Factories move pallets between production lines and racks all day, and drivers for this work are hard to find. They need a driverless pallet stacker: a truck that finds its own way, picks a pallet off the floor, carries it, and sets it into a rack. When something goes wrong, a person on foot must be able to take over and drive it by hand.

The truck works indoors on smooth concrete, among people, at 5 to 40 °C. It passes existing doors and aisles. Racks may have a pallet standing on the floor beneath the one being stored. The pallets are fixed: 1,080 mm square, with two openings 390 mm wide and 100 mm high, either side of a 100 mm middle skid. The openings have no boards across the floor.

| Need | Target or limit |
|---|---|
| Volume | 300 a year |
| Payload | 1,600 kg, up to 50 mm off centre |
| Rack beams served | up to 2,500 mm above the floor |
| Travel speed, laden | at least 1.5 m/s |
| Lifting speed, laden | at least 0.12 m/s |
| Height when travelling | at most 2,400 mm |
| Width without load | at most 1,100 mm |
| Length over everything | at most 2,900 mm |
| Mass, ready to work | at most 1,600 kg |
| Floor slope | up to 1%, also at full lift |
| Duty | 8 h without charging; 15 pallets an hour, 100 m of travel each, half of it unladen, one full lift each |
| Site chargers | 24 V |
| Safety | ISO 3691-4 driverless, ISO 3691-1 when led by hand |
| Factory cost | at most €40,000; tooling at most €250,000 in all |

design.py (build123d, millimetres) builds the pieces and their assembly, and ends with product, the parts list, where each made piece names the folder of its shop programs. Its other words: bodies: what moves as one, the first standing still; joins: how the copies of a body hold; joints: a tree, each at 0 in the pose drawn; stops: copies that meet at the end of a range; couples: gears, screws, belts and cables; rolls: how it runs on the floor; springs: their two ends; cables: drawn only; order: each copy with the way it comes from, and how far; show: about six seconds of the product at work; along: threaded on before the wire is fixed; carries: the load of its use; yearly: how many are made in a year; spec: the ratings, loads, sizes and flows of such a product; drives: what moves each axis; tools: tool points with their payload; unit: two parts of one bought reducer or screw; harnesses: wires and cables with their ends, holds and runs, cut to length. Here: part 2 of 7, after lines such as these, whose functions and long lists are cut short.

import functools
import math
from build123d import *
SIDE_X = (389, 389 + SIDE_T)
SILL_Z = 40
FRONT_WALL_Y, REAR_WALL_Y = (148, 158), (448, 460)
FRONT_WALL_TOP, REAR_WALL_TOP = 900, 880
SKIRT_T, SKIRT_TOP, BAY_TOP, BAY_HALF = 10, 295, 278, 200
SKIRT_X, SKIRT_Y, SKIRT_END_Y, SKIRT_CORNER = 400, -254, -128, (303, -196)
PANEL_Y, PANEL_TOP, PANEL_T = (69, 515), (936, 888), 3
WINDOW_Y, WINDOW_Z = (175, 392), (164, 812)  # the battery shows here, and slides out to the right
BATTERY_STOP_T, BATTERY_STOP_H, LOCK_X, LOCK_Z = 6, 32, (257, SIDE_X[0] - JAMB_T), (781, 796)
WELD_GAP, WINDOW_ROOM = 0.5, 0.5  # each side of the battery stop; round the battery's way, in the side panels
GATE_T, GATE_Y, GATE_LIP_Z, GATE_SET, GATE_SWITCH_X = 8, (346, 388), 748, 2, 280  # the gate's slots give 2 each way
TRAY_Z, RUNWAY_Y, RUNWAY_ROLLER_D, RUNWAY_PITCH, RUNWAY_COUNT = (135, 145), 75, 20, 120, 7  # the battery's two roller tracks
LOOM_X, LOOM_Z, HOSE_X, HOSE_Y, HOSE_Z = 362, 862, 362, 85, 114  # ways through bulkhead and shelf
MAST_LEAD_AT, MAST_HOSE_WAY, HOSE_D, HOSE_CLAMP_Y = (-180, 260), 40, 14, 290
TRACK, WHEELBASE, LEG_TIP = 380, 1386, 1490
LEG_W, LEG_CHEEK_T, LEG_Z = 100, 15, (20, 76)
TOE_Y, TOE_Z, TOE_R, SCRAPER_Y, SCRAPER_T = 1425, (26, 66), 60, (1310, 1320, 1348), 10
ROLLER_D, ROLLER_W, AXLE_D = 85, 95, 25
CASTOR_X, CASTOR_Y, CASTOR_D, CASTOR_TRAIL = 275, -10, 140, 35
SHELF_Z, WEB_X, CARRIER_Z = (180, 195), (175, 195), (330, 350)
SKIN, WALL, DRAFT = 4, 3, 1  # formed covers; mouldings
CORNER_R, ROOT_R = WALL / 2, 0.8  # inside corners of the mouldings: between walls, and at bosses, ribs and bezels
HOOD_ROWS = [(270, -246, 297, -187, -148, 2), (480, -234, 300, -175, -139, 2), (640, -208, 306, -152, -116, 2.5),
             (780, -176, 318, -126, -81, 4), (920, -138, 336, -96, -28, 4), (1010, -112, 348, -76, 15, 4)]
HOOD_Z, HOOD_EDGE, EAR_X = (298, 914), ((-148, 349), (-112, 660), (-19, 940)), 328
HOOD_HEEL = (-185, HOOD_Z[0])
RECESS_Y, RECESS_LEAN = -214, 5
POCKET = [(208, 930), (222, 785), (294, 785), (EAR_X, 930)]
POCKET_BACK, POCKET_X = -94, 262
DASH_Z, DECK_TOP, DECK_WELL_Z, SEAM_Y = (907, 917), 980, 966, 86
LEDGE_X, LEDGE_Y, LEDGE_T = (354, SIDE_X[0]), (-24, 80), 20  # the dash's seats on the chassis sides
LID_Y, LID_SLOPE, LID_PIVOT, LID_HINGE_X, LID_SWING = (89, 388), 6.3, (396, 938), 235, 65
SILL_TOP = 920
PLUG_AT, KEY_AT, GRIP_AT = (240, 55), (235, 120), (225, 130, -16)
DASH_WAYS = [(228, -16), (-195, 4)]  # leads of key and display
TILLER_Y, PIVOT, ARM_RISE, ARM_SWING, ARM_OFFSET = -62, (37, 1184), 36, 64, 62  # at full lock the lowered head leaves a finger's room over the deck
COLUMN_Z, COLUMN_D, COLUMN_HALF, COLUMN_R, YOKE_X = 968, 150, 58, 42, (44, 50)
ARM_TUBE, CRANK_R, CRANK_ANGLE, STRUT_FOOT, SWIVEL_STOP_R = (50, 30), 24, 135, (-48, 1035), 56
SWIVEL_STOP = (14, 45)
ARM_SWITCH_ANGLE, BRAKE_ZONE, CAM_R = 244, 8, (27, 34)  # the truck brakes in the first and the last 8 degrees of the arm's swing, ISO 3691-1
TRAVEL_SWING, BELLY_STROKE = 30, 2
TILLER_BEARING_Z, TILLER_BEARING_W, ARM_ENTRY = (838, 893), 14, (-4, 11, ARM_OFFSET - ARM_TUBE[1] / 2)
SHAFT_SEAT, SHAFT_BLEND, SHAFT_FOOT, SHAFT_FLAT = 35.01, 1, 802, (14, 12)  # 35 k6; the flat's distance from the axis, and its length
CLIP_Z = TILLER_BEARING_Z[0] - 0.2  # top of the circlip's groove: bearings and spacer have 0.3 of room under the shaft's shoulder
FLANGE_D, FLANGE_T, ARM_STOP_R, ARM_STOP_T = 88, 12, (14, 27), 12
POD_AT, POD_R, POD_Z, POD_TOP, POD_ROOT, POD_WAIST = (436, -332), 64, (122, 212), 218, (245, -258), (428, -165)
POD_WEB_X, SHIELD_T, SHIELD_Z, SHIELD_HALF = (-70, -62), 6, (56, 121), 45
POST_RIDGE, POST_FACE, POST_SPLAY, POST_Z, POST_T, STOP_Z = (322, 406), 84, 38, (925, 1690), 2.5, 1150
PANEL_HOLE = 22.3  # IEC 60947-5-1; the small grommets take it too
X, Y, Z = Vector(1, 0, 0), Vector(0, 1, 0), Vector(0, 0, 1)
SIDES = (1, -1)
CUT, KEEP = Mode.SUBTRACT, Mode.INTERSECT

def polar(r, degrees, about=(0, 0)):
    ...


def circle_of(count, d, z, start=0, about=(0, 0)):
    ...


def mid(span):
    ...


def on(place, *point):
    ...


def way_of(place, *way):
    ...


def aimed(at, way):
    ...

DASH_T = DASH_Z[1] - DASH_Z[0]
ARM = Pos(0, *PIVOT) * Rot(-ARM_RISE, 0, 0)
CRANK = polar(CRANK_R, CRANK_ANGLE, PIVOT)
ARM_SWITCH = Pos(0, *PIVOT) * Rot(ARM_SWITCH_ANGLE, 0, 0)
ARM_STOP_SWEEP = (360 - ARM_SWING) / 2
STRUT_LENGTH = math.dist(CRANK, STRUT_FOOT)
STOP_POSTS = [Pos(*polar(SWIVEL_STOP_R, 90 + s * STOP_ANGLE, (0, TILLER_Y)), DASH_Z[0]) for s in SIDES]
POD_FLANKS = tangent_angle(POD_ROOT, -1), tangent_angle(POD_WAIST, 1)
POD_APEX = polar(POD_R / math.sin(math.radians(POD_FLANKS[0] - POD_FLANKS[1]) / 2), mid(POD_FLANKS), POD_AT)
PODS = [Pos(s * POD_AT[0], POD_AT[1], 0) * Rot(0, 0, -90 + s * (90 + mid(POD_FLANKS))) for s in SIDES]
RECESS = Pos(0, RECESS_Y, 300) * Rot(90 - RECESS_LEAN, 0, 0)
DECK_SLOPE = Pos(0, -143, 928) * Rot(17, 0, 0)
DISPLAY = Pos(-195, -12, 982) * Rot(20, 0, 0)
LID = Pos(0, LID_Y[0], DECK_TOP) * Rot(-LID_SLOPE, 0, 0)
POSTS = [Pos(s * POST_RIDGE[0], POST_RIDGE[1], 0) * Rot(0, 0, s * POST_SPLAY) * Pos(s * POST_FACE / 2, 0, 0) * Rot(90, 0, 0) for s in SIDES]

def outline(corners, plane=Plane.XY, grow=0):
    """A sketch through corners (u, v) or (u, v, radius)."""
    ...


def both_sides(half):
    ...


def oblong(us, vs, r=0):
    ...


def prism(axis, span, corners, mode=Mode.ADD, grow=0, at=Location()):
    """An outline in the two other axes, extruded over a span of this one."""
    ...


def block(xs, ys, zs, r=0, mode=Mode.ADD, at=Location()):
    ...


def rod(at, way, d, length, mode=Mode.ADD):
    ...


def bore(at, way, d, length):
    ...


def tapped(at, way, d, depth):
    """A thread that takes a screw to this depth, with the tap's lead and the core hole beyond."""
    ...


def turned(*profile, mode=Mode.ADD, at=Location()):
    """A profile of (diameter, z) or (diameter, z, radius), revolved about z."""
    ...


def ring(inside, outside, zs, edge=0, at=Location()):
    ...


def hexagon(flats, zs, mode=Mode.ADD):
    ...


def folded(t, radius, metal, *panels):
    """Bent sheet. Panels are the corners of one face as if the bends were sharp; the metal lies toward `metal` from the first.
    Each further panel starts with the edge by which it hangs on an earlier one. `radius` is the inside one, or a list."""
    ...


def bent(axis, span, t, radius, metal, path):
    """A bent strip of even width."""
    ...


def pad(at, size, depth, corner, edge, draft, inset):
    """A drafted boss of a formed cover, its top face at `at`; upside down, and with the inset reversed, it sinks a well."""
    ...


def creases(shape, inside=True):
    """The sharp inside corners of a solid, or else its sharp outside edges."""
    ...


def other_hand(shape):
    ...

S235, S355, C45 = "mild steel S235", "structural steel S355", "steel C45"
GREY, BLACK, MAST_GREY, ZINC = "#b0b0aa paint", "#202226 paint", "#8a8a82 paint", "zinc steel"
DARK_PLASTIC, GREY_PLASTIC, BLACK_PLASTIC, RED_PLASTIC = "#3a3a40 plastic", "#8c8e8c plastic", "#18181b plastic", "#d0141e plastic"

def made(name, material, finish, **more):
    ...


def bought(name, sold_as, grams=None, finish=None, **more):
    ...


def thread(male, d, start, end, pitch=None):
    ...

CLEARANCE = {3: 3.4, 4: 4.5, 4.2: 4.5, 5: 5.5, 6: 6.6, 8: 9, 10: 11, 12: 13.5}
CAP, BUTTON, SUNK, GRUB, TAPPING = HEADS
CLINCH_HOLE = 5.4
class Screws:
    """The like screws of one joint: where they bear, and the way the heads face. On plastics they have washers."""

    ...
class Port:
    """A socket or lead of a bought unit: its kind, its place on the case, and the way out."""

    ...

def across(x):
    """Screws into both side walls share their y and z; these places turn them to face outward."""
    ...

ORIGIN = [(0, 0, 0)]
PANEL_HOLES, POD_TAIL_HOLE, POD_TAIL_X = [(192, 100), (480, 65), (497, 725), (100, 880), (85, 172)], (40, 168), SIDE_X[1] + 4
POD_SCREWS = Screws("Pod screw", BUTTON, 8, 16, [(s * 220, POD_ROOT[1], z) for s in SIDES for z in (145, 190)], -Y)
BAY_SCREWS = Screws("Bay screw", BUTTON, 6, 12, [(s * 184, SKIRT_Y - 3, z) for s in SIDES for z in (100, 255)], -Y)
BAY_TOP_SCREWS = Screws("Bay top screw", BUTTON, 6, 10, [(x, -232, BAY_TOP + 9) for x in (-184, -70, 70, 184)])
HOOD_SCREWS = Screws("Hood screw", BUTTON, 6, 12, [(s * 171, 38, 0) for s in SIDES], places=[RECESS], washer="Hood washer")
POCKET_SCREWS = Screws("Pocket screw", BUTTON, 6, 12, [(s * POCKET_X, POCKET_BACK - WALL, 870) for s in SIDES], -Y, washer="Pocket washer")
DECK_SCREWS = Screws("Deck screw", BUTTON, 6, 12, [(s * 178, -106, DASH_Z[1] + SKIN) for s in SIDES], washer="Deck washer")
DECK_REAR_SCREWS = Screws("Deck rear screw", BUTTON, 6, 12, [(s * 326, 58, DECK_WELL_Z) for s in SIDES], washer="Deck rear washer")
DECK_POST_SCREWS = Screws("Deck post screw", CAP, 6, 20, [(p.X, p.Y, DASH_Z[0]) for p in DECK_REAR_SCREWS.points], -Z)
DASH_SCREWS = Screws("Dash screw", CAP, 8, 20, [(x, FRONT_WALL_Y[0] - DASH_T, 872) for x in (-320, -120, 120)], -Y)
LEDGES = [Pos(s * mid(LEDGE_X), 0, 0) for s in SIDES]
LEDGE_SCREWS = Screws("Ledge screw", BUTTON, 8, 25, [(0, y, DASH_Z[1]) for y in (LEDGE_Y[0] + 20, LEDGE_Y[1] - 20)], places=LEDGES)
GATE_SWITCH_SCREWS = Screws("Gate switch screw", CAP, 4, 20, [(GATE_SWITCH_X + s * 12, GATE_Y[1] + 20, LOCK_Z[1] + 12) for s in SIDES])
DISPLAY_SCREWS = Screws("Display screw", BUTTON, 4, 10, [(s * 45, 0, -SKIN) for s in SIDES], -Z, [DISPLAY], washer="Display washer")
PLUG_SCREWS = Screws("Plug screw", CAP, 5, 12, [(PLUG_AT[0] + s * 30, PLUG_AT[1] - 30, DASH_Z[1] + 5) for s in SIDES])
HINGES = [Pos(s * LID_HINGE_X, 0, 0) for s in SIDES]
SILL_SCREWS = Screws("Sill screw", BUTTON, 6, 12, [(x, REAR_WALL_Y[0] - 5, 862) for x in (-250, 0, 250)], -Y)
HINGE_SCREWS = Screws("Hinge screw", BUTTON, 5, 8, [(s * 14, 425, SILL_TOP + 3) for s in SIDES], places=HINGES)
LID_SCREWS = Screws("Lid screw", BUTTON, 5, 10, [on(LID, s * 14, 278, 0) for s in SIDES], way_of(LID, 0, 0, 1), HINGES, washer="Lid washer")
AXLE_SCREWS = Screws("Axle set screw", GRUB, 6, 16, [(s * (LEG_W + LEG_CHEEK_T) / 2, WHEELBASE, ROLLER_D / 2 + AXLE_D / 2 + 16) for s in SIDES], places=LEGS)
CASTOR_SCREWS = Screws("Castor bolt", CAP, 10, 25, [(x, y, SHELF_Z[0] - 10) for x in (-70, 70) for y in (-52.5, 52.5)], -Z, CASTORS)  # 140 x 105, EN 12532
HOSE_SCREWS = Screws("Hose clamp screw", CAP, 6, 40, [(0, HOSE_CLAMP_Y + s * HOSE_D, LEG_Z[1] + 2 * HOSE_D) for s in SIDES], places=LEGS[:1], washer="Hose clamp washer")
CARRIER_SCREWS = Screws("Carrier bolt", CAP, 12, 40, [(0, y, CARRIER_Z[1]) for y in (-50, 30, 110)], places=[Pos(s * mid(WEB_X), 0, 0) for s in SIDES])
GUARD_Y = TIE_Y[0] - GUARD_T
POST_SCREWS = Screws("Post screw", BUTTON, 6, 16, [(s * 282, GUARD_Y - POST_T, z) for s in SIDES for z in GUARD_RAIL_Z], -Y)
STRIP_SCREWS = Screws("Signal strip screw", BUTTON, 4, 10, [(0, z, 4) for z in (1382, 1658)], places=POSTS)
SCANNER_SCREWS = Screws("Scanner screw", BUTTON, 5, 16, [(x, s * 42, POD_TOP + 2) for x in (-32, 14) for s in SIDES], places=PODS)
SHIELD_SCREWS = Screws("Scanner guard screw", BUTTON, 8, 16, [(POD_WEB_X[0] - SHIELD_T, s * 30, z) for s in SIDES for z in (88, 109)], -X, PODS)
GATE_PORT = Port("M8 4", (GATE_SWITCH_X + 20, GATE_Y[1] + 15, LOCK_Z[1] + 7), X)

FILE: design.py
@bought("Gate switch", "inductive safety switch 40x26x12, flush, range 4, two monitored outputs, PL d, 24 V, M8", 25, "#e8c414 plastic")
def make_gate_switch():  # sees the gate's edge; without the gate the truck neither drives nor lifts
    with BuildPart() as part:
        block((GATE_SWITCH_X - 20, GATE_SWITCH_X + 20), (GATE_Y[1] + 2, GATE_Y[1] + 28), (LOCK_Z[1], LOCK_Z[1] + 12), 0.5)
        GATE_PORT.draw()
        GATE_SWITCH_SCREWS.clear()
    return part.part


@made("Leg", S355, MAST_GREY)
def make_leg():
    with BuildPart() as part:
        block((-LEG_W / 2, LEG_W / 2), (FRONT_WALL_Y[0], SCRAPER_Y[0]), LEG_Z)
        HOSE_SCREWS.tap()
    return part.part


@made("Leg cheek", S355, MAST_GREY)
def make_leg_cheek():  # between the bulkheads it rises to the battery tray, and makes a box of the leg's root
    half, (low, top) = LEG_CHEEK_T / 2, LEG_Z
    with BuildPart() as part:
        prism("x", (-half, half), [(FRONT_WALL_Y[0], low), (TOE_Y, low), (TOE_Y, TOE_Z[1]), (WHEELBASE + 14, top, 40), (REAR_WALL_Y[0], top), (REAR_WALL_Y[0], TRAY_Z[0]),
                                   (FRONT_WALL_Y[1], TRAY_Z[0]), (FRONT_WALL_Y[1], top), (FRONT_WALL_Y[0], top)])
        prism("x", (-half, half), oblong((HOSE_CLAMP_Y - 36, HOSE_CLAMP_Y + 36), (top, top + 36), 16), CUT)  # the hose's way
        bore((-half, WHEELBASE, ROLLER_D / 2), X, AXLE_D, LEG_CHEEK_T)
        bore((0, WHEELBASE, ROLLER_D / 2), Z, AXLE_SCREWS.d, 40)
    return part.part


@made("Leg toe", S355, MAST_GREY)
def make_leg_toe():
    with BuildPart() as part:
        prism("z", TOE_Z, both_sides([(LEG_W / 2 + LEG_CHEEK_T, TOE_Y), (LEG_W / 2 + LEG_CHEEK_T, LEG_TIP, TOE_R)]))
        prism("z", TOE_Z, both_sides([(LEG_W / 2, TOE_Y), (LEG_W / 2, LEG_TIP - LEG_CHEEK_T, TOE_R - LEG_CHEEK_T)]), CUT)
    return part.part


@made("Roller scraper", S355, MAST_GREY)
def make_roller_scraper():  # rounds off the roller's opening
    back, throat, horns = SCRAPER_Y
    with BuildPart() as part:
        block((-LEG_W / 2, LEG_W / 2), (back, horns), (LEG_Z[1] - SCRAPER_T, LEG_Z[1]))
        prism("z", LEG_Z, oblong((4 - LEG_W / 2, LEG_W / 2 - 4), (throat, WHEELBASE), 32), CUT)
    return part.part


@made("Dash ledge", S355, GREY)
def make_dash_ledge():
    half = (LEDGE_X[1] - LEDGE_X[0]) / 2
    with BuildPart() as part:
        block((-half, half), LEDGE_Y, (DASH_Z[0] - LEDGE_T, DASH_Z[0]))
        for p in LEDGE_SCREWS.points:
            bore(p, -Z, LEDGE_SCREWS.d, DASH_T + LEDGE_T)
    return part.part


@made("Castor shelf", S355, GREY)
def make_castor_shelf():
    half = SIDE_X[0] - CASTOR_X
    with BuildPart() as part:
        prism("z", SHELF_Z, oblong((-half, half), (-105, FRONT_WALL_Y[0] - CASTOR_Y)))
        bore((HOSE_X - CASTOR_X, HOSE_Y - CASTOR_Y, SHELF_Z[0]), Z, 24, 15)
        CASTOR_SCREWS.tap()
    return part.part


@made("Carrier web", S355, GREY)
def make_carrier_web():
    with BuildPart() as part:
        prism("x", (-10, 10), [(-105, SHELF_Z[1]), (FRONT_WALL_Y[0], SHELF_Z[1]), (FRONT_WALL_Y[0], CARRIER_Z[0]), (-80, CARRIER_Z[0])])
        CARRIER_SCREWS.tap()
    return part.part


@made("Skirt", S235, GREY)
def make_skirt():
    cx, cy = SKIRT_CORNER
    front = [(x, SKIRT_Y, z) for x, z in both_sides([(cx, SILL_Z), (cx, SKIRT_TOP), (BAY_HALF + 1, SKIRT_TOP), (BAY_HALF + 1, BAY_TOP)])]
    facets = [[(s * cx, SKIRT_Y, SILL_Z), (s * cx, SKIRT_Y, SKIRT_TOP), (s * SKIRT_X, cy, SKIRT_TOP), (s * SKIRT_X, cy, SILL_Z)] for s in SIDES]
    flank = [(cy, SILL_Z), (cy, SKIRT_TOP), (-181, SKIRT_TOP), (-145, 346), (SKIRT_END_Y, 346), (SKIRT_END_Y, SILL_Z)]
    with BuildPart() as part:
        folded(SKIRT_T, 12, Y, front, *facets, *[[(s * SKIRT_X, *c) for c in flank] for s in SIDES])
        for s in SIDES:  # scanner leads
            bore((s * (cx + SKIRT_X) / 2, (SKIRT_Y + cy) / 2, 150), (s * (SKIRT_Y - cy), SKIRT_X - cx, 0), 36, SKIRT_T)
        prism("y", (SKIRT_Y, SKIRT_Y + SKIRT_T), oblong((-150, 150), (85, 200), 20), CUT)  # reaches the wheel bolts at full lock
        POD_SCREWS.tap()
        BAY_SCREWS.tap()
    return part.part


@made("Skirt shoulder", S235, GREY)
def make_skirt_shoulder():  # closes the skirt's top beside the bay, up to the hood's recess
    front, back = SKIRT_Y + SKIRT_T, RECESS_Y + 10
    with BuildPart() as part:
        prism("z", (-SKIRT_T / 2, SKIRT_T / 2), [(BAY_HALF + 1, front), (275, front), (275, front + 10), (245, back), (BAY_HALF + 1, back)])
    return part.part


@made("Hood rail", S235, GREY)
def make_hood_rail():
    top, lean = on(RECESS, 0, 58, -SKIN), math.tan(math.radians(RECESS_LEAN))
    with BuildPart() as part:
        bent("x", (-BAY_HALF, BAY_HALF), 6, 8, -Z, [(SKIRT_Y + 4, BAY_TOP + 6), (top.Y - (top.Z - BAY_TOP - 6) * lean, BAY_TOP + 6), (top.Y, top.Z)])
        BAY_TOP_SCREWS.tap()
        HOOD_SCREWS.tap(RECESS)
    return part.part


# ---------------------------------------------------------------- covers


@made("Bay cover", S235, BLACK)
def make_bay_cover():
    with BuildPart() as part:
        bent("x", (2 - BAY_HALF, BAY_HALF - 2), 3, 3, Y, [(SKIRT_Y - 3, 70), (SKIRT_Y - 3, BAY_TOP + 9), (-220, BAY_TOP + 9)])
        BAY_SCREWS.clear()
        BAY_TOP_SCREWS.clear()
    return part.part


@made("Right side panel", S235, GREY)
def make_right_side_panel():
    x = SIDE_X[1] + PANEL_T
    a, b = Vector(x, PANEL_Y[0], PANEL_TOP[0]), Vector(x, PANEL_Y[1], PANEL_TOP[1])
    along = (b - a).normalized()
    inward = (X.cross(along) - X).normalized()
    with BuildPart() as part:
        folded(PANEL_T, 3, -X, [(x, PANEL_Y[0], 35), (x, PANEL_Y[1], 35), b, a],
               [a, b, b + inward * 11, b - along * 88 + inward * 11, b - along * 100 + inward * 28, a + inward * 28])
        prism("x", (SIDE_X[1], x), oblong(WINDOW_Y, WINDOW_Z, 10), CUT, WINDOW_ROOM)
        for hole in PANEL_HOLES:
            bore((x, *hole), -X, CLEARANCE[6], PANEL_T)
    return part.part


@made("Left side panel", S235, GREY)
def make_left_side_panel():
    return other_hand(make_right_side_panel())


@functools.cache
def hood_body(inset):
    """The hood as a solid; with the wall as inset it is the forming tool."""
    with BuildPart() as part:
        for z, front, half, corner_y, edge_y, draft in HOOD_ROWS:
            corner_x, rim_x = [SIDE_X[1] - 1 + (y - edge_y) * math.tan(math.radians(draft)) for y in (corner_y, 20)]
            with BuildSketch(Plane.XY.offset(z)) as section:
                with BuildLine():
                    Polyline((-half, front), (-corner_x, corner_y), (-rim_x, 20), (rim_x, 20), (corner_x, corner_y), (half, front))
                    ThreePointArc((half, front), (0, front - 8), (-half, front))
                make_face()
                fillet(section.vertices().filter_by(lambda v: v.Y < 0), 35)
                if inset:
                    offset(amount=-1.02 * inset, kind=Kind.INTERSECTION)
        loft()
        split(bisect_by=Plane(Pos(0, -140, 934) * Rot(19, 0, 0)).offset(-inset), keep=Keep.BOTTOM)
        fillet(part.faces().sort_by(Axis.Z)[-1].edges().filter_by(lambda e: e.center().Y < 10), 18 - inset)
        for rise in (0, 45):
            with BuildSketch(Plane(RECESS).offset(rise - inset)):
                grow = rise + inset * math.tan(math.radians(22.5))
                with Locations((0, 125)):
                    RectangleRounded(466 + 2 * grow, 440 + 2 * grow, 8 + grow)
        loft(mode=CUT)
        rim = lambda e: all(abs((e @ f).X) < 275 and (e @ f).Z < 700 and Plane(RECESS).to_local_coords(e @ f).Z > 1 - inset for f in (0, 1)) and e.center().Z > 300
        fillet(part.edges().filter_by(rim), 12 - inset)
    return part.part


def hood_top_edge():
    """From one ear to the other, round both arm pockets (x, z, radius)."""
    (x0, z0), (x1, z1) = POCKET[:2]
    return both_sides([(EAR_X, 1000), *[(*corner, 14) for corner in POCKET[:0:-1]], (x0 + (x1 - x0) * (HOOD_Z[1] - z0) / (z1 - z0), HOOD_Z[1])])


@made("Hood", "ABS", "#f07a0a plastic")
def make_hood():
    with BuildPart() as part:
        add(hood_body(0))
        add(hood_body(SKIN), mode=CUT)
        with BuildSketch(Plane.YZ):
            with BuildLine():
                ThreePointArc(*HOOD_EDGE)
                Polyline(HOOD_EDGE[2], (HOOD_EDGE[2][0], 1000), (-300, 1000), (-300, HOOD_Z[0]), HOOD_HEEL, HOOD_EDGE[0])
            make_face()
        extrude(amount=450, both=True, mode=KEEP)
        prism("y", (-300, 0), hood_top_edge(), CUT)
        HOOD_SCREWS.clear(RECESS)
    return part.part


def pocket_outline():
    """The pocket's mouth (x, z), up to just over the hood's top edge."""
    top = HOOD_Z[1] + 1
    meets = lambda a, b: (a[0] + (b[0] - a[0]) * (top - a[1]) / (b[1] - a[1]), top)
    return [meets(*POCKET[:2]), (*POCKET[1], 14), (*POCKET[2], 14), meets(*POCKET[2:])]


@functools.cache
def pocket_cup(inset):
    with BuildPart() as part:
        loft([outline(pocket_outline(), Plane.XZ.offset(-y), -less - inset) for y, less in ((-195, 0.2), (POCKET_BACK - inset, 2.2))], ruled=True)
        split(bisect_by=Plane(Pos(0, -168, POCKET[1][1]) * Rot(30, 0, 0)).offset(inset), keep=Keep.TOP)
        fillet(creases(part.part, inside=False).filter_by(lambda e: e.center().Y > -194), CORNER_R + WALL - inset)
    return part.part


@made("Right arm pocket", "PC-ABS", GREY_PLASTIC)
def make_right_arm_pocket():
    with BuildPart() as part:
        prism("y", (-195, POCKET_BACK), pocket_outline(), grow=7)  # bezel on the hood's face
        split(bisect_by=Plane.XY.offset(HOOD_Z[1] - 2), keep=Keep.BOTTOM)
        add(hood_body(-0.3), mode=CUT)
        add(pocket_cup(0))
        add(hood_body(-2.7), mode=KEEP)
        add(pocket_cup(WALL), mode=CUT)
        fillet(creases(part.part), ROOT_R)
        POCKET_SCREWS.clear()
    return part.part


@made("Left arm pocket", "PC-ABS", GREY_PLASTIC)
def make_left_arm_pocket():
    return other_hand(make_right_arm_pocket())


def sink(part, at, size, corner, draft, inset, rim, within=0.01):
    """A well with its floor at `at`, its mouth rounded where it lies `within` so much of the plane of `rim`."""
    before = part.edges()
    add(pad(at * Rot(180, 0, 0), size, 70, corner, 3, draft, -inset), mode=CUT)
    mouth = part.edges().filter_by(lambda e: e not in before and all(abs(Plane(rim).to_local_coords(e @ f).Z + inset) < within for f in (0, 0.5, 1)))
    fillet(mouth, 9 - inset)


@functools.cache
def deck_body(inset):
    tray = Pos(140, -12, 976) * Rot(14, 0, 0)
    with BuildPart() as part:
        prism("y", (-200, 120), both_sides([(392, 860), (384, DECK_TOP, 66)]), grow=-inset)
        prism("x", (-400, 400), [(-148, 860), (-143, 928, 8), (*tuple(on(DECK_SLOPE, 0, 300, 0))[1:],), (150, 860)], KEEP, -inset)
        add(pad(Pos(0, TILLER_Y, COLUMN_Z - 3), 164, 70, 0, 6, 5, inset))  # tiller seat
        with BuildPart(mode=CUT):
            add(pad(Pos(0, TILLER_Y, COLUMN_Z - 3) * Rot(180, 0, 0), 190, 40, 0, 3, 45, -inset))  # wide enough for the column's shells to come off
        add(pad(DISPLAY, (160, 110), 40, 18, 6, 20, inset))
        add(pad(tray, (88, 150), 40, 18, 6, 15, inset))
        sink(part, tray * Pos(0, 0, -28), (48, 110), 8, 10, inset, tray)
        for p in DECK_SCREWS.points:
            sink(part, Pos(p), 18, 0, 10, inset, DECK_SLOPE)
        for p in DECK_REAR_SCREWS.points:
            sink(part, Pos(p), 18, 0, 10, inset, Pos(0, 0, DECK_TOP), 2.5)
    return part.part


DECK_NOTCH = [(420, HOOD_EDGE[2][0] + 3), (EAR_X - 5, HOOD_EDGE[2][0] + 3, 8), (EAR_X - 5, -180), (420, -180)]
PLUG_WINDOW = oblong((PLUG_AT[0] - 52, PLUG_AT[0] + 60), (PLUG_AT[1] - 22, SEAM_Y + 14), 8)  # open to the rear, so that the plug lifts out with its leads
DECK_BORE = 130


@made("Deck", "ABS", DARK_PLASTIC)
def make_deck():
    with BuildPart() as part:
        add(deck_body(0))
        add(deck_body(SKIN), mode=CUT)
        block((-400, 400), (-200, SEAM_Y), (DASH_Z[1], 1050), mode=KEEP)
        for s in SIDES:
            prism("z", (900, 1050), [(s * c[0], *c[1:]) for c in DECK_NOTCH], CUT)
        prism("z", (940, 1050), PLUG_WINDOW, CUT)
        bore((0, TILLER_Y, 940), Z, DECK_BORE, 60)
        bore(on(DECK_SLOPE, *KEY_AT, 1), way_of(DECK_SLOPE, 0, 0, -1), PANEL_HOLE, 8)
        bore(DISPLAY.position, way_of(DISPLAY, 0, 0, -1), 24, 8)
        DISPLAY_SCREWS.clear(DISPLAY)
        DECK_SCREWS.clear()
        DECK_REAR_SCREWS.clear()
    return part.part


DESK_H, GRIP = 26, LID * Pos(*GRIP_AT)
GRIP_SLOT = oblong((GRIP.position.X - 48, GRIP.position.X + 48), (GRIP.position.Y - 15, GRIP.position.Y + 15), 8)  # four fingers hook through it


@functools.cache
def lid_body(inset):
    with BuildPart() as part:
        prism("y", (-40, 380), both_sides([(380, -130), (371, 0, 50)]), grow=-inset, at=LID)
        add(pad(LID * Pos(-45, 150, DESK_H), (310, 215), DESK_H + 10, 25, 20, 50, inset))  # writing desk
        sink(part, GRIP, (110, 40), 10, 35, inset, LID)
    return part.part


@made("Battery lid", "ABS", DARK_PLASTIC)
def make_battery_lid():
    with BuildPart() as part:
        add(lid_body(0))
        add(lid_body(SKIN), mode=CUT)
        block((-400, 400), LID_Y, (FRONT_WALL_TOP + 0.15, 1050), mode=KEEP)
        prism("z", (FRONT_WALL_TOP, 1050), GRIP_SLOT, CUT)
        for hinge in HINGES:
            LID_SCREWS.clear(hinge)
    return part.part


@made("Lid sill", S235, BLACK)
def make_lid_sill():
    with BuildPart() as part:
        bent("x", (-310, 310), 5, 5, -Y, [(REAR_WALL_Y[0], 846), (REAR_WALL_Y[0], SILL_TOP), (LID_PIVOT[0] - 2, SILL_TOP)])
        SILL_SCREWS.clear()
        for hinge in HINGES:
            HINGE_SCREWS.tap(hinge)
    return part.part


LID_HINGE = "cranked torque hinge 50 mm, 2.5 N m, with a stop at 65 degrees"


@bought("Hinge foot", LID_HINGE, 130, "blackened steel")
def make_hinge_foot():
    y, z = LID_PIVOT
    with BuildPart() as part:
        block((-25, 25), (y, 436), (SILL_TOP, SILL_TOP + 3))
        for s in SIDES:
            prism("x", sorted((s * 12.2, s * 25)), [(y, SILL_TOP), (y + 18, SILL_TOP), (y + 3, z + 3), (y - 3, z - 2)])
            rod((s * 12.2, y, z), X * s, 10, 12.8)
        rod((-13, y, z), X, 5, 26)
        HINGE_SCREWS.clear()
    return part.part


@bought("Hinge leaf", LID_HINGE, 80, "blackened steel", threads=LID_SCREWS.threads(SKIN, 5))
def make_hinge_leaf():
    with BuildPart() as part:
        block((-25, 25), (264, 296), (-SKIN - 5, -SKIN), at=LID)
        block((-12, 12), (296, 309), (-SKIN - 5, -SKIN), at=LID)
        rod((-12, *LID_PIVOT), X, 10, 24)
        bore((-12, *LID_PIVOT), X, 5.05, 24)
        LID_SCREWS.tap()
    return part.part


@bought("Paper clamp", "self-adhesive document clip 100 mm", 40, DARK_PLASTIC)
def make_paper_clamp():
    with BuildPart() as part:
        prism("x", (-50, 50), [(0, 0), (22, 0), (22, 0.3), (46, 0.3), (44, 5), (20, 14, 12), (0, 9, 4)])
    return part.part


@bought("Job sheet", "A4 job sheet", 5, "white paint", material="card", prop=True)
def make_job_sheet():
    with BuildPart() as part:
        block((-178, 118), (24, 195), (0, 0.3))
    return part.part


@made("Dash plate", S355, BLACK)
def make_dash_plate():  # carries the tiller, screwed to the bulkhead and to a ledge on each chassis side
    top, back, edge, ear = DASH_Z[1], FRONT_WALL_Y[0], -66, SIDE_X[0] - 7
    tab = POCKET_X - 22, POCKET_X + 22
    half = [(192, -126), (192, edge), (tab[0], edge), (tab[0], POCKET_BACK), (tab[1], POCKET_BACK), (tab[1], edge), (350, edge), (ear, LEDGE_Y[0]), (ear, LEDGE_Y[1]), (340, LEDGE_Y[1])]
    corners = half + [(340, 120), (150, 120), (150, back), (-340, back)] + [(-x, y) for x, y in reversed(half)]
    with BuildPart() as part:
        folded(DASH_T, 1.5 * DASH_T, -Z, [(*c, top) for c in corners], [(-340, back, top), (150, back, top), (150, back, 855), (-340, back, 855)],
               *[[(s * tab[0], POCKET_BACK, top), (s * tab[1], POCKET_BACK, top), (s * tab[1], POCKET_BACK, 855), (s * tab[0], POCKET_BACK, 855)] for s in SIDES])
        bore((0, TILLER_Y, top), -Z, 54, DASH_T)
        for post in STOP_POSTS:
            bore(post.position, Z, SWIVEL_STOP[0] + 0.2, DASH_T)
        prism("z", DASH_Z, oblong((PLUG_AT[0] - 47, PLUG_AT[0] + 55), (PLUG_AT[1] - 19, PLUG_AT[1] + 19), 4), CUT)
        for at in DASH_WAYS:
            bore((*at, top), -Z, 36, DASH_T)
        for screws in (DASH_SCREWS, TILLER_SCREWS, DECK_POST_SCREWS):
            screws.clear()
        for ledge in LEDGES:
            LEDGE_SCREWS.clear(ledge)
        for screws in (DECK_SCREWS, POCKET_SCREWS, PLUG_SCREWS):
            for p in screws.points:
                bore(p, -screws.way, screws.d, 2 * DASH_T)
    return part.part


@made("Deck post", S235, ZINC)
def make_deck_post():
    length = DECK_WELL_Z - SKIN - DASH_Z[1]
    with BuildPart() as part:
        rod((0, 0, 0), Z, 16, length)
        tapped((0, 0, 0), Z, 6, 10)
        tapped((0, 0, length), -Z, 6, 10)
    return part.part


# ---------------------------------------------------------------- tiller

TILLER = Pos(0, TILLER_Y, 0)
TILLER_SCREWS = Screws("Tiller housing screw", CAP, 8, 20, circle_of(4, 98, DASH_Z[1], 45, (0, TILLER_Y)))
ANGLE_SCREWS = Screws("Tiller sensor screw", CAP, 4, 25, circle_of(2, 71, TILLER_BEARING_Z[0] - 23), -Z, [TILLER])
HUB_SCREW = Screws("Sensor hub screw", GRUB, 4, 8, [(SHAFT_FLAT[0] + 8, 0, SHAFT_FOOT + SHAFT_FLAT[1] / 2)], X, [TILLER])
DISC_Z = (COLUMN_Z + 2, COLUMN_Z + 12)
FLANGE_SCREWS = Screws("Tiller flange bolt", CAP, 10, 20, [(*polar(31, a), DISC_Z[1]) for a in (110, 230, 340)], places=[TILLER])  # unevenly spaced: the yoke fits one way only
COLUMN_SCREWS = Screws("Column screw", BUTTON, 5, 12, ORIGIN, places=across(COLUMN_D / 2 - 2)((TILLER_Y, mid(DISC_Z))), washer="Column washer")
PIVOT_SCREWS = Screws("Pivot screw", BUTTON, 8, 20, ORIGIN, places=across(COLUMN_HALF)(PIVOT), washer="Pivot washer")
ARM_SWITCH_SCREWS = Screws("Arm switch screw", BUTTON, 4, 12, [(YOKE_X[1], CAM_R[1] + r, 0) for r in (12, 28)], X, [ARM_SWITCH])
UPPER_HEAD = ARM * Pos(0, 0, ARM_OFFSET)
LOWER_HEAD = UPPER_HEAD * Rot(0, 180, 0)

HEAD_SCREWS = Screws("Tiller head screw", BUTTON, 5, 35, [(s * 10, y, ARM_TUBE[1] / 2 + WALL) for s, y in ((1, -150), (-1, -200))], places=[LOWER_HEAD], washer="Tiller head washer")
SWITCH_SCREWS = Screws("Tiller switch screw", BUTTON, 5, 10, [(s * 20, -334, 22 + WALL) for s in SIDES], places=[LOWER_HEAD], washer="Tiller switch washer")
SHELL_SCREWS = Screws("Shell screw", TAPPING, 4.2, 13, [(s * x, y, WALL + 1) for s in SIDES for x, y in ((22, -232), (24, -300), (168, -243.5))], places=[LOWER_HEAD])


@made("Tiller housing", S355, ZINC)
def make_tiller_housing():
    low, top = TILLER_BEARING_Z[0], DASH_Z[0]
    with BuildPart() as part:
        turned((54, low - 5), (79, low - 5), (80, low - 4.5), (80, top - 12), (116, top - 12), (116, top), (63, top), (62, top - 0.5), (62, low), (54, low))  # seat for two 6007
        TILLER_SCREWS.tap(TILLER.inverse())
        ANGLE_SCREWS.tap()
    return part.part


@made("Bearing spacer", S235, ZINC)
def make_bearing_spacer():
    with BuildPart() as part:
        ring(55, 61, (TILLER_BEARING_Z[0] + TILLER_BEARING_W, TILLER_BEARING_Z[1]))
    return part.part


@made("Inner spacer", S235, ZINC)
def make_inner_spacer():  # takes the pressing force from one inner ring to the other
    with BuildPart() as part:
        ring(36, 42, (TILLER_BEARING_Z[0] + TILLER_BEARING_W, TILLER_BEARING_Z[1]))
    return part.part


def shaft_blank():
    low, seat, flange, top = TILLER_BEARING_Z[0], SHAFT_SEAT, DISC_Z[0] - FLANGE_T, DISC_Z[1]
    with BuildPart() as part:
        turned((18, SHAFT_FOOT), (28, SHAFT_FOOT), (29.97, SHAFT_FOOT + 1), (29.97, low - 6), (33, low - 6), (seat, low - 5), (seat, CLIP_Z - 1.6), (33, CLIP_Z - 1.6), (33, CLIP_Z), (seat, CLIP_Z),
               (seat, DASH_Z[0], SHAFT_BLEND), (42, DASH_Z[0]), (42, flange), (32, flange), (32, top - 1), (30, top), (18, top))  # groove to DIN 471
    return part.part


@made("Tiller shaft", S355, BLACK)
def make_tiller_shaft():  # 64 MPa under 500 N at the grips; its flat clocks the sensor's hub
    with BuildPart() as part:
        add(shaft_blank())
        block((SHAFT_FLAT[0], 20), (-10, 10), (SHAFT_FOOT, SHAFT_FOOT + SHAFT_FLAT[1]), mode=CUT)
    return part.part


@made("Tiller flange", S355, BLACK)
def make_tiller_flange():  # the deck's bore passes over it once the yoke is unbolted
    with BuildPart() as part:
        ring(32.3, FLANGE_D, (DISC_Z[0] - FLANGE_T, DISC_Z[0]))
        FLANGE_SCREWS.tap()
    return part.part


@bought("Friction bush", "flanged polyurethane bush 41.7x54.2x8, 90 Shore A", 11, "#8a5a20 plastic", material="TPU")
def make_friction_bush():  # greased, it drags on the tiller shaft with about 1.5 N m, so that the tiller stays where it is left
    low, top = mid(DASH_Z), DASH_Z[1]
    with BuildPart() as part:
        turned((41.7, low), (53, low), (54.2, low + 1), (54.2, top), (62, top), (62, top + 3), (44, top + 3), (41.7, top + 1))
    return part.part


@made("Yoke disc", S235, BLACK)
def make_yoke_disc():
    with BuildPart() as part:
        ring(32.3, 136, DISC_Z)
        bore((0, SWIVEL_STOP_R, DISC_Z[0]), Z, SWIVEL_STOP[0] + 0.2, 10)
        FLANGE_SCREWS.clear()
        for place in COLUMN_SCREWS.places:
            COLUMN_SCREWS.tap(TILLER.inverse() * place)
    return part.part


@made("Swivel stop", S355, BLACK)
def make_swivel_stop():
    with BuildPart() as part:
        rod((0, 0, 0), Z, *SWIVEL_STOP)
    return part.part


def neck_profile(r, foot, z):
    """The column from the side: a foot of this half width on the swivel axis, and a round top of radius r about the hinge."""
    with BuildSketch(Plane.YZ) as sketch:
        with BuildLine():
            touch = []
            for s in SIDES:
                corner = (TILLER_Y + s * foot, z)
                toward = math.degrees(math.atan2(corner[1] - PIVOT[1], corner[0] - PIVOT[0]))
                touch.append(polar(r, toward + s * math.degrees(math.acos(r / math.dist(corner, PIVOT))), PIVOT))
            Polyline(touch[0], (TILLER_Y + foot, z), (TILLER_Y - foot, z), touch[1])
            ThreePointArc(touch[0], polar(r, 65, PIVOT), touch[1])
        make_face()
    return sketch.sketch, touch[1]


@made("Yoke cheek", S235, BLACK)
def make_yoke_cheek():
    with BuildPart() as part:
        extrude(neck_profile(35, 38, DISC_Z[1])[0], 3, both=True)
        bore((-3, *PIVOT), X, 16.2, 6)
        bore((-3, *STRUT_FOOT), X, 8.2, 6)
        bore((-3, *CRANK), X, 10, 6)  # the crank pin goes in through this
        ARM_SWITCH_SCREWS.clear(Pos(-mid(YOKE_X), 0, 0) * ARM_SWITCH)
    return part.part


ARM_PORT = Port("JST XH 4", (YOKE_X[0] - 12, CAM_R[1] + 34, 0), Y, Z)


@bought("Arm switch", "inductive safety switch 20x20x32, range 4, two monitored outputs, PL d, 24 V", 30, "#e8c414 plastic", threads=ARM_SWITCH_SCREWS.threads(6))
def make_arm_switch():  # sees the cam on the arm's lug only between the two braking zones
    with BuildPart() as part:
        block((YOKE_X[0] - 20, YOKE_X[0]), (CAM_R[1] + 2, ARM_PORT.at.Y), (-10, 10), 1)
        ARM_SWITCH_SCREWS.tap()
    return part.part


NECK_FOOT = 54


def column_front():
    """The flat front of the column: origin at its foot, y up along it."""
    touch = neck_profile(COLUMN_R, NECK_FOOT, DISC_Z[1])[1]
    foot = (TILLER_Y - NECK_FOOT, DISC_Z[1])
    return Pos(0, *foot) * Rot(math.degrees(math.atan2(touch[1] - foot[1], touch[0] - foot[0])), 0, 0)


COLUMN_COVER = both_sides([(34, 55, 16), (40, 225, 6)])


@functools.cache
def column_body(inset):
    """One half of the column as a solid, drafted from the middle plane."""
    with BuildPart() as part:
        extrude(neck_profile(COLUMN_R - inset, NECK_FOOT - 1.1 * inset, DISC_Z[1])[0], COLUMN_HALF - inset, dir=X, taper=DRAFT)
        fillet(part.edges().filter_by(lambda e: e.center().X > COLUMN_HALF - inset - 0.1 and e.center().Z > DISC_Z[1] + 5), 12 - inset)
        prism("x", (COLUMN_HALF - 2.5 - inset, 70), [(-66, 1036, 5), (-6, 1036, 5), (40, 1156, 5), (16, 1156, 5)], CUT, 0.7 * inset)  # scoop in the flank
        turned((0, COLUMN_Z - 5), (COLUMN_D - 2 * inset, COLUMN_Z - 5), (COLUMN_D - 2 * inset, COLUMN_Z + 34 - 0.45 * inset, 16 - inset),
               (96 - 0.8 * inset, COLUMN_Z + 56 - inset, CORNER_R + WALL - inset), (0, COLUMN_Z + 60 - inset), at=TILLER * Rot(0, 0, 180))
        prism("y", (-200, 200), [(0, COLUMN_Z - 1), (100, COLUMN_Z + 0.75), (100, 1300), (0, 1300)], KEEP)
        scoop_rim = creases(part.part, inside=False).filter_by(lambda e: e.center().X > 1 and e.center().Z > COLUMN_Z + 60)
        fillet(scoop_rim if inset else creases(part.part), CORNER_R)
        bore(COLUMN_SCREWS.places[0].position, X, 10.5, 3)
    return part.part


def arm_way():
    """The opening in the column's top, in which the arm swings."""
    way = [polar(70, 172, PIVOT), PIVOT, polar(70, -5, PIVOT), polar(120, 50, PIVOT), polar(120, 110, PIVOT)]
    with BuildPart() as part:
        loft([outline(way, Plane.YZ.offset(x), grow) for x, grow in ((0, 2), (32, 0))])
    return part.part


@made("Right column shell", "PC-ABS", GREY_PLASTIC)
def make_right_column_shell():  # two shells round a steel yoke
    screw = COLUMN_SCREWS.places[0]
    with BuildPart() as part:
        add(column_body(0))
        add(column_body(WALL), mode=CUT)
        turned((0, 0), (14.5, 0), (15, 6), (0, 6), at=aimed((YOKE_X[1] + 0.3, *PIVOT), X))
        turned((0, -4.9), (11, -4.9), (12.6, 0), (0, 0), at=screw)
        fillet(creases(part.part).filter_by(lambda e: e.center().X < screw.position.X - 0.1), ROOT_R)
        add(arm_way(), mode=CUT)
        bore((0, *PIVOT), X, CLEARANCE[8], 70)
        COLUMN_SCREWS.clear(screw)
    return part.part


@made("Left column shell", "PC-ABS", GREY_PLASTIC)
def make_left_column_shell():
    return other_hand(make_right_column_shell())


@made("Column cover", "ABS", DARK_PLASTIC)
def make_column_cover():
    with BuildPart() as part:
        prism("z", (0, 2), COLUMN_COVER)
    return part.part


@made("Pivot pin", C45, ZINC)
def make_pivot_pin():
    half = YOKE_X[1] + 0.3
    with BuildPart() as part:
        ring(0, 15.95, (-half, half), 0.5)
        for s in SIDES:
            tapped((0, 0, s * half), Z * -s, 8, 13)
    return part.part


@bought("Strut pin", "hardened dowel pin DIN 6325 8x100", 39, "steel", material="bearing steel 100Cr6")
def make_strut_pin():
    with BuildPart() as part:
        ring(0, 8, (0, 100), 0.5)
    return part.part


@bought("Crank pin", "hardened dowel pin DIN 6325 8x60", 24, "steel", material="bearing steel 100Cr6")
def make_crank_pin():  # carries only the gas spring's upper eye
    with BuildPart() as part:
        ring(0, 8, (-30, 30), 0.5)
    return part.part


@made("Arm stop", S355, BLACK)
def make_arm_stop():  # those on the lugs meet those on the cheeks face to face, at both ends of the swing: 41 MPa under 800 N at the grips
    half = ARM_STOP_T / 2
    with BuildPart() as part:
        ring(2 * ARM_STOP_R[0], 2 * ARM_STOP_R[1], (-half, half), at=aimed((0, 0, 0), X))
        prism("x", (-half, half), [(0, 0), *[polar(60, k * ARM_STOP_SWEEP / 2) for k in (-1, 0, 1)]], KEEP)
    return part.part


@made("Tiller arm", S235, BLACK)
def make_tiller_arm():
    section = oblong((-ARM_TUBE[0] / 2, ARM_TUBE[0] / 2), (ARM_OFFSET - ARM_TUBE[1] / 2, ARM_OFFSET + ARM_TUBE[1] / 2), 6)
    with BuildPart() as part:
        prism("y", (-215, 36), section)
        prism("y", (-215, 36), section, CUT, -3)
        bore(ARM_ENTRY, Z, PANEL_HOLE, 3)
        HEAD_SCREWS.tap(ARM.inverse() * LOWER_HEAD)
    return part.part


@made("Arm lug", S235, BLACK)
def make_arm_lug():
    raised = ARM_SWITCH_ANGLE + ARM_RISE
    with BuildPart() as part:
        rod((-3, 0, 0), X, 2 * CAM_R[1], 6)
        for edge, s in ((raised - BRAKE_ZONE, 1), (raised - ARM_SWING + BRAKE_ZONE, -1)):  # the rim between these notches is the arm switch's cam
            prism("x", (-3, 3), [polar(45, edge), polar(CAM_R[0], edge), polar(CAM_R[0], edge + 24 * s), polar(45, edge + 30 * s)], CUT)
        prism("x", (-3, 3), [(30, 0), (32, ARM_OFFSET + 6, 6), (-60, ARM_OFFSET + 6, 6), (-60, 48, 6), (-22, 40, 8), (-22, 0)])
        bore((-3, 0, 0), X, 18, 6)
        bore((-3, *polar(CRANK_R, CRANK_ANGLE + ARM_RISE)), X, 8, 6)
    return part.part


@bought("Arm bush", "flanged plain bush 16x18, flange 26x12.8", 12, BLACK_PLASTIC, material="acetal (POM)")
def make_arm_bush():
    with BuildPart() as part:
        turned((16, -6), (18.08, -6), (18.08, 0), (26, 0), (26, 12.8), (16, 12.8))
    return part.part


@bought("Arm plug", "ribbed tube plug 50x30", 10, BLACK_PLASTIC, material="LDPE")
def make_arm_plug():
    section = oblong((-25, 25), (-15, 15), 6)
    with BuildPart() as part:
        prism("y", (0, 5), section)
        fillet(part.faces().sort_by(Axis.Y)[-1].edges(), 3)
        prism("y", (-10, 0), section, grow=-3)
    return part.part


@bought("Gas spring", "damped gas spring 18/8, 40 stroke, 400 N, with eyes", 155, "black paint")
def make_gas_spring():  # fitted 10 short of its full length, it lifts the arm against its stop
    with BuildPart() as part:
        turned((0, 6), (8, 6), (8, 14), (18, 14, 2), (18, 125, 2), (8, 125), (8, STRUT_LENGTH - 6), (0, STRUT_LENGTH - 6))
        for z in (0, STRUT_LENGTH):
            ring(8.1, 16, (-5, 5), at=aimed((0, 0, z), X))
    return part.part


STRUT_X = 11.5
COLLAR_X = [(-39.8, STRUT_X - 9.2, STRUT_X + 9.2, 39.8), (-20.7, STRUT_X - 9.2, STRUT_X + 9.2)]  # they locate the spring's eyes, and its two pins between cheeks and lugs
COLLARS = [Pos(x, *at) for at, xs in zip((STRUT_FOOT, CRANK), COLLAR_X) for x in xs]
COLLAR_SCREWS = Screws("Collar set screw", GRUB, 4, 6, [(0, -10, 0)], -Y, COLLARS)


@bought("Strut collar", "set collar DIN 705 A 8", 9, "blackened steel", threads=COLLAR_SCREWS.threads(2, 4))
def make_strut_collar():
    with BuildPart() as part:
        ring(8.02, 16, (-4, 4), 0.5, aimed((0, 0, 0), X))
        bore((0, 0, 0), -Y, COLLAR_SCREWS.d, 8)
    return part.part


ANGLE_PORT = Port("Micro-Fit 2x2", (0, 48, TILLER_BEARING_Z[0] - 14), Y, X)
HEAD_PORT = Port("Micro-Fit 2x3", (0, -322, 0), Y, X)


@bought("Tiller sensor", "contactless hollow-shaft angle sensor, CAN, 24 V", 120, BLACK_PLASTIC)
def make_tiller_sensor():
    low = TILLER_BEARING_Z[0] - 23
    with BuildPart() as part:
        ring(41, 84, (low, low + 18), 1)
        block((-10, 10), (30, ANGLE_PORT.at.Y), (low + 2, low + 16))
        ANGLE_PORT.draw()
        ANGLE_SCREWS.clear()
    return part.part


@bought("Sensor hub", "magnet ring on a hub, bore 30, for the hollow-shaft angle sensor", 60, "aluminium", threads=HUB_SCREW.threads(0, 7))
def make_sensor_hub():
    low, top = SHAFT_FOOT + 1, TILLER_BEARING_Z[0] - 6
    with BuildPart() as part:
        turned((30, low), (46, low), (46, low + 10), (40, low + 10), (40, top), (30, top))
        bore(HUB_SCREW.points[0] + X * 2, -X, HUB_SCREW.d, 12)
    return part.part


HEAD_ROWS = [(-100, 62, 42), (-180, 78, 49), (-270, 100, 62), (-330, 104, 66), (-378, 100, 62)]  # along the arm, wide, thick
HEAD_START, HEAD_END, BUTTERFLY_Y, BUTTERFLY_X, GRIP_D = -105, -372, -346, 53, 26
ARM_ROOM = 0.6  # between the arm's tube and the shells' collar
HEAD_KEYS = [oblong((x - 7.5, x + 7.5), (BUTTERFLY_Y - 10, BUTTERFLY_Y + 18), 4) for x in (-20, 0, 20)]  # lower, horn, lift


@functools.cache
def head_body(inset):
    """One half of the tiller head as a solid, on its parting plane."""
    with BuildPart() as part:
        loft([outline(both_sides([(wide / 2 + 1 - inset, -16), (wide / 2 - 2 - inset, thick / 2 - inset, 0.26 * thick - inset)]), Plane.XZ.offset(-y)) for y, wide, thick in HEAD_ROWS])
        for s in SIDES:  # grips, which return to the stem as hand guards
            with BuildLine() as path:
                FilletPolyline((s * 30, -303), (s * 176, -292), (s * 160, -195), (s * 20, -165), radius=36)
            with BuildSketch(Plane(path.line @ 0, x_dir=-Z, z_dir=path.line % 0)):
                Circle(GRIP_D / 2 - inset)
            sweep(path=path.line)
        prism("x", (-200, 200), [(HEAD_START - inset, 0), (HEAD_START - 0.7 - inset, 40), (HEAD_END + 0.7 + inset, 40), (HEAD_END + inset, 0)], KEEP)
        fillet(creases(part.part), CORNER_R + inset)
        fillet(creases(part.part, inside=False).filter_by(lambda e: e.center().Z > 1), CORNER_R)
    return part.part


def head_openings():
    """The ways of the arm, the travel shaft and the reversing plunger through a shell's rim."""
    half, top = [size / 2 + ARM_ROOM for size in ARM_TUBE]
    with BuildPart() as part:
        prism("y", (HEAD_START - 8, HEAD_START + 8), both_sides([(half + 1, 0), (half, top, 5)]))
        rod((-60, BUTTERFLY_Y, 0), X, 11, 120)
        rod((0, HEAD_END - 6, 0), Y, 17, 12)
    return part.part


def head_shell(bosses):
    with BuildPart() as part:
        add(head_body(0))
        with BuildPart(mode=CUT) as hollow:
            add(head_body(WALL))
            add([Solid.make_cone(d / 2, d / 2 + 0.7, 40, Plane(p)) for p, d in bosses], mode=CUT)
            fillet(creases(hollow.part, inside=False).filter_by(lambda e: e.center().Z > 1), ROOT_R)
        add(head_openings(), mode=CUT)
    return part.part


@made("Upper head shell", "PA6-GF30", BLACK_PLASTIC)
def make_upper_head_shell():
    with BuildPart() as part:
        add(head_shell([((p.X, p.Y, 0), 8) for p in SHELL_SCREWS.points]))
        with BuildPart(mode=CUT):  # pilot holes, cored down to the wall
            for p in SHELL_SCREWS.points:
                turned((0, 0), (3.4, 0), (2.65, 40), (0, 40), at=Pos(p.X, p.Y, 0))
            add(head_body(WALL), mode=KEEP)
        for key in HEAD_KEYS:
            extrude(outline(key, Plane.XY.offset(25), 0.7), 12, dir=Z, taper=2, mode=CUT)
    return part.part


def head_wells():
    """The screw wells of the lower shell: floor, diameter, and the thickness of the floor."""
    return [(p, 9.8, p.Z) for p in SHELL_SCREWS.points] + [(p, 11.8, WALL) for p in HEAD_SCREWS.points + SWITCH_SCREWS.points]


def well(at, d):
    with BuildPart() as part:
        turned((0, 0), (d, 0, ROOT_R), (d + 1.4, 40), (0, 40), at=Pos(at))
    return part.part


@made("Lower head shell", "PA6-GF30", BLACK_PLASTIC)
def make_lower_head_shell():
    with BuildPart() as part:
        add(head_shell([(p - Z * floor, d + 4) for p, d, floor in head_wells()]))
        add([well(p, d) for p, d, floor in head_wells()], mode=CUT)
        for screws in (SHELL_SCREWS, HEAD_SCREWS, SWITCH_SCREWS):
            screws.clear()
    return part.part


TILLER_SWITCH = "tiller head module with rubber lift, lower and horn keys, spring-centred knurled travel shaft and sprung knurled reversing plunger with NC contact, CAN, 24 V"
MODULE_FACE = aimed((0, HEAD_END + 6, 0), -Y)


def vane(r, half):
    """A sector on the travel shaft (y, z)."""
    return [(BUTTERFLY_Y, 0), *[polar(r, 270 + k * half, (BUTTERFLY_Y, 0)) for k in (-1, 0, 1)]]


@bought("Tiller switch", TILLER_SWITCH, 160, BLACK_PLASTIC, threads=SWITCH_SCREWS.threads(WALL))
def make_tiller_switch():
    with BuildPart() as part:
        prism("y", (HEAD_END + 6, HEAD_PORT.at.Y), oblong((-36, 36), (-22, 22), 8))
        for key in HEAD_KEYS:
            prism("z", (-35, -20), key)
        fillet(part.edges().group_by(Axis.Z)[0], 1.5)
        bore((-36, BUTTERFLY_Y, 0), X, 10.05, 72)
        prism("x", (-5.05, 5.05), vane(14, 10 + TRAVEL_SWING), CUT)
        turned((0, 0), (16.05, 0), (16.05, -5), (20.05, -5), (20.05, -8 - BELLY_STROKE), (0, -8 - BELLY_STROKE), mode=CUT, at=MODULE_FACE)
        HEAD_PORT.draw()
        SWITCH_SCREWS.tap()
    return part.part


@bought("Travel shaft", TILLER_SWITCH, 85, "steel")
def make_travel_shaft():
    with BuildPart() as part:
        turned((0, -68), (9.83, -68), (10, -60), (10, 60), (9.83, 68), (0, 68), at=aimed((0, BUTTERFLY_Y, 0), X))  # tapered ends take the moulded knobs
        for s in SIDES:
            block((s * 55, s * 68), (BUTTERFLY_Y + 3.5, BUTTERFLY_Y + 6), (-5, 5), mode=CUT)
        prism("x", (-5, 5), vane(12, 10))
    return part.part


@bought("Reversing plunger", TILLER_SWITCH, 14, BLACK_PLASTIC)
def make_reversing_plunger():
    with BuildPart() as part:
        turned((0, -8), (20, -8), (20, -5), (16, -5), (16, 24), (15.56, 43.8), (0, 43.8), at=MODULE_FACE)
    return part.part


def butterfly_body(inset):
    with BuildPart() as part:
        turned((0, BUTTERFLY_X), (56 - 2 * inset, BUTTERFLY_X), (54 - 2 * inset, 80 - inset, 3.5 - inset), (40 + inset, 80 - inset, 4 - inset),
               (30 + inset, 73 - inset, 2 + inset), (0, 73 - inset))
        if not inset:
            prism("y", (-21, 21), both_sides([(1.5, 72), (1.2, 79.2, 1)]))  # thumb rib
            fillet(creases(part.part), ROOT_R)
    return part.part


@made("Butterfly", "PC-ABS", "#9aa3ad plastic")
def make_butterfly():
    with BuildPart() as part:
        add(butterfly_body(0))
        add(butterfly_body(2.5), mode=CUT)
        turned((0, 60), (14, 60), (14.5, 71), (0, 71))
        with BuildSketch(Plane.XY.offset(60)):  # seat for a 10 mm shaft with a flat
            Circle(4.98)
            split(bisect_by=Plane.YZ.offset(3.56), keep=Keep.BOTTOM)
        extrude(amount=10.5, taper=0.6, mode=CUT)
        fillet(creases(part.part).filter_by(lambda e: e.center().Z > 70), ROOT_R)
    return part.part


BELLY = (92, 68, 38)


def belly_body(inset):
    with BuildPart() as part:
        prism("x", (-60, 60), both_sides([(BELLY[1] / 2 - inset, 0), (BELLY[1] / 2 - 1.5 - inset, BELLY[2] - inset, 26 - inset)]))
        prism("y", (-60, 60), both_sides([(BELLY[0] / 2 - inset, 0), (BELLY[0] / 2 - 1.5 - inset, 40)]), KEEP)
        fillet(part.edges().filter_by(lambda e: abs(e.center().X) > 30 and e.center().Z > 1), 7 - inset)
    return part.part


@made("Belly button", "PC-ABS", RED_PLASTIC)
def make_belly_button():
    with BuildPart() as part:
        add(belly_body(0))
        add(belly_body(WALL), mode=CUT)
        turned((15.91, 15), (19.6, 15), (20.2, BELLY[2] - 2), (15.45, BELLY[2] - 2))  # pressed on the plunger
    return part.part


# ---------------------------------------------------------------- scanner pods


POD_WINDOW_Z, POD_WINDOW_D = 192, 24


@functools.cache
def pod_wall_blank():
    path = [(204, POD_ROOT[1]), POD_ROOT, POD_APEX, POD_WAIST, (POD_TAIL_X, 12), (POD_TAIL_X, 58)]
    low = [POD_Z[0]] * 4 + [150, 150]
    with BuildPart() as part:
        folded(4, [5, POD_R - 4, 5, 5], Y, *[[(*path[k], low[k]), (*path[k], POD_Z[1]), (*path[k + 1], POD_Z[1]), (*path[k + 1], low[k + 1])] for k in range(5)])
        POD_SCREWS.clear()
        bore((POD_TAIL_X, *POD_TAIL_HOLE), -X, CLEARANCE[8], 4)
    return part.part


@made("Right pod wall", S235, BLACK)
def make_right_pod_wall():
    with BuildPart() as part:
        add(pod_wall_blank())
        bore(on(PODS[0], POD_R, 0, POD_WINDOW_Z), way_of(PODS[0], -1, 0, 0), POD_WINDOW_D, 8)  # shows the scanner's status lamps
    return part.part


@made("Left pod wall", S235, BLACK)
def make_left_pod_wall():
    return other_hand(make_right_pod_wall())


POD_LAMP_X = -88


@made("Pod top", S235, BLACK)
def make_pod_top():
    cx, cy = SKIRT_CORNER
    with BuildPart() as part:
        prism("z", (POD_Z[1], POD_TOP), [POD_ROOT, (*POD_APEX, POD_R), POD_WAIST, (405, -20), (SIDE_X[1] + 1, -20), (SIDE_X[1] + 1, SKIRT_END_Y + 4), (SKIRT_X + 1, SKIRT_END_Y + 1),
                                         (SKIRT_X + 1, cy - 0.5, 22), (cx + 0.5, SKIRT_Y - 1, 22), (POD_ROOT[0], SKIRT_Y - 1)])
        SCANNER_SCREWS.clear(PODS[0], 6.6)
        bore(on(PODS[0], POD_LAMP_X, 0, POD_TOP), -Z, PANEL_HOLE, 6)
    return part.part


@made("Pod lid", S235, "#303236 paint")
def make_pod_lid():
    with BuildPart() as part:
        prism("z", (POD_TOP, POD_TOP + 2), [(-44, -56, 6), (60, -54, 50), (60, 54, 50), (-44, 56, 6)])
        SCANNER_SCREWS.clear()
    return part.part


@made("Pod web", S355, BLACK)
def make_pod_web():  # welded across the pod behind the scanner; its foot, in the scanner's blind sector, carries the guard
    splay = math.radians(POD_FLANKS[0] - POD_FLANKS[1]) / 2
    half = (POD_R - 4 - POD_WEB_X[1] * math.sin(splay)) / math.cos(splay)
    with BuildPart() as part:
        prism("x", POD_WEB_X, both_sides([(SHIELD_HALF, 76, 6), (SHIELD_HALF, 108, 10), (half, POD_Z[0] + 4), (half, POD_Z[1])]))
        bore((POD_WEB_X[0], 0, SCANNER_PORT.at.Z), X, 36, 8)
        SHIELD_SCREWS.tap()
    return part.part


@made("Scanner guard", S355, BLACK)
def make_scanner_guard():  # screwed to the pod's web, and 6 clear of the scanner
    (low, top), back, h = SHIELD_Z, POD_WEB_X[0] - SHIELD_T, SHIELD_HALF
    with BuildPart() as part:
        bent("y", (-h, h), SHIELD_T, 1.5 * SHIELD_T, Z, [(-40, low), (back, low), (back, top)])
        prism("z", (low, low + SHIELD_T), [(-42, -h), (-30, -60), (62, -60, 58), (62, 60, 58), (-30, 60), (-42, h)])
        SHIELD_SCREWS.clear()
    return part.part


SCANNER_PORT = Port("M12 8", (-55, 0, 145), -X)


@bought("Safety scanner", "safety laser scanner 275 degrees, 24 V 7 W, M12", 1150, "#1c1e20 plastic", threads=SCANNER_SCREWS.threads(8))
def make_safety_scanner():
    with BuildPart() as part:
        prism("z", (120, POD_Z[1]), [(-55, -52, 6), (52, -52, 44), (52, 52, 44), (-55, 52, 6)])
        turned((0, 68), (74, 68, 4), (76, 80), (70, 80), (92, 120), (0, 120))  # window; scan plane 100 above the floor
        for s in SIDES:  # status lamps
            rod((50, 5 * s, POD_WINDOW_Z), X, 6, 3)
        SCANNER_PORT.draw()
        SCANNER_SCREWS.tap()
    return part.part


def panel_stem(length):
    return [thread(True, 22, (0, 0, 0), (0, 0, -length), 1.5)]  # for a 22.3 panel hole, IEC 60947-5-1


@bought("Pod lamp", "LED marker lamp 22 mm, 24 V 1 W", 30, "#e8e8e4 plastic", threads=panel_stem(14))
def make_pod_lamp():
    with BuildPart() as part:
        turned((0, -14), (22, -14), (22, 0), (48, 0), (48, 4), (38, 5), (32, 12, 6), (0, 13))
        for axis in "xy":  # guard ribs
            prism(axis, (-1.5, 1.5), both_sides([(23, 3), (19, 15, 8)]))
    return part.part


@bought("Panel nut", "panel nut M22x1.5", 4, BLACK_PLASTIC, threads=[thread(False, 22, (0, 0, 0), (0, 0, -5), 1.5)])
def make_panel_nut():
    with BuildPart() as part:
        hexagon(27, (-5, 0))
        bore((0, 0, 0), -Z, 22, 5)
    return part.part


# ---------------------------------------------------------------- posts, guard and overhead housing

STRIP_LEAD_Z, KEYPAD_Z = 1600, 1245


@functools.cache
def post_blank():
    foot, edge = GUARD_Y - POST_T, polar(POST_FACE, POST_SPLAY, POST_RIDGE)
    with BuildPart() as part:
        bent("z", POST_Z, POST_T, 2.5, Y, [(270, foot), (314, foot), POST_RIDGE, edge])
        POST_SCREWS.clear()
        STRIP_SCREWS.clear(POSTS[0], CLINCH_HOLE)
        for z, d in ((STOP_Z, PANEL_HOLE), (STRIP_LEAD_Z, 14)):
            bore(on(POSTS[0], 0, z, 0), way_of(POSTS[0], 0, 0, -1), d, POST_T)
    return part.part
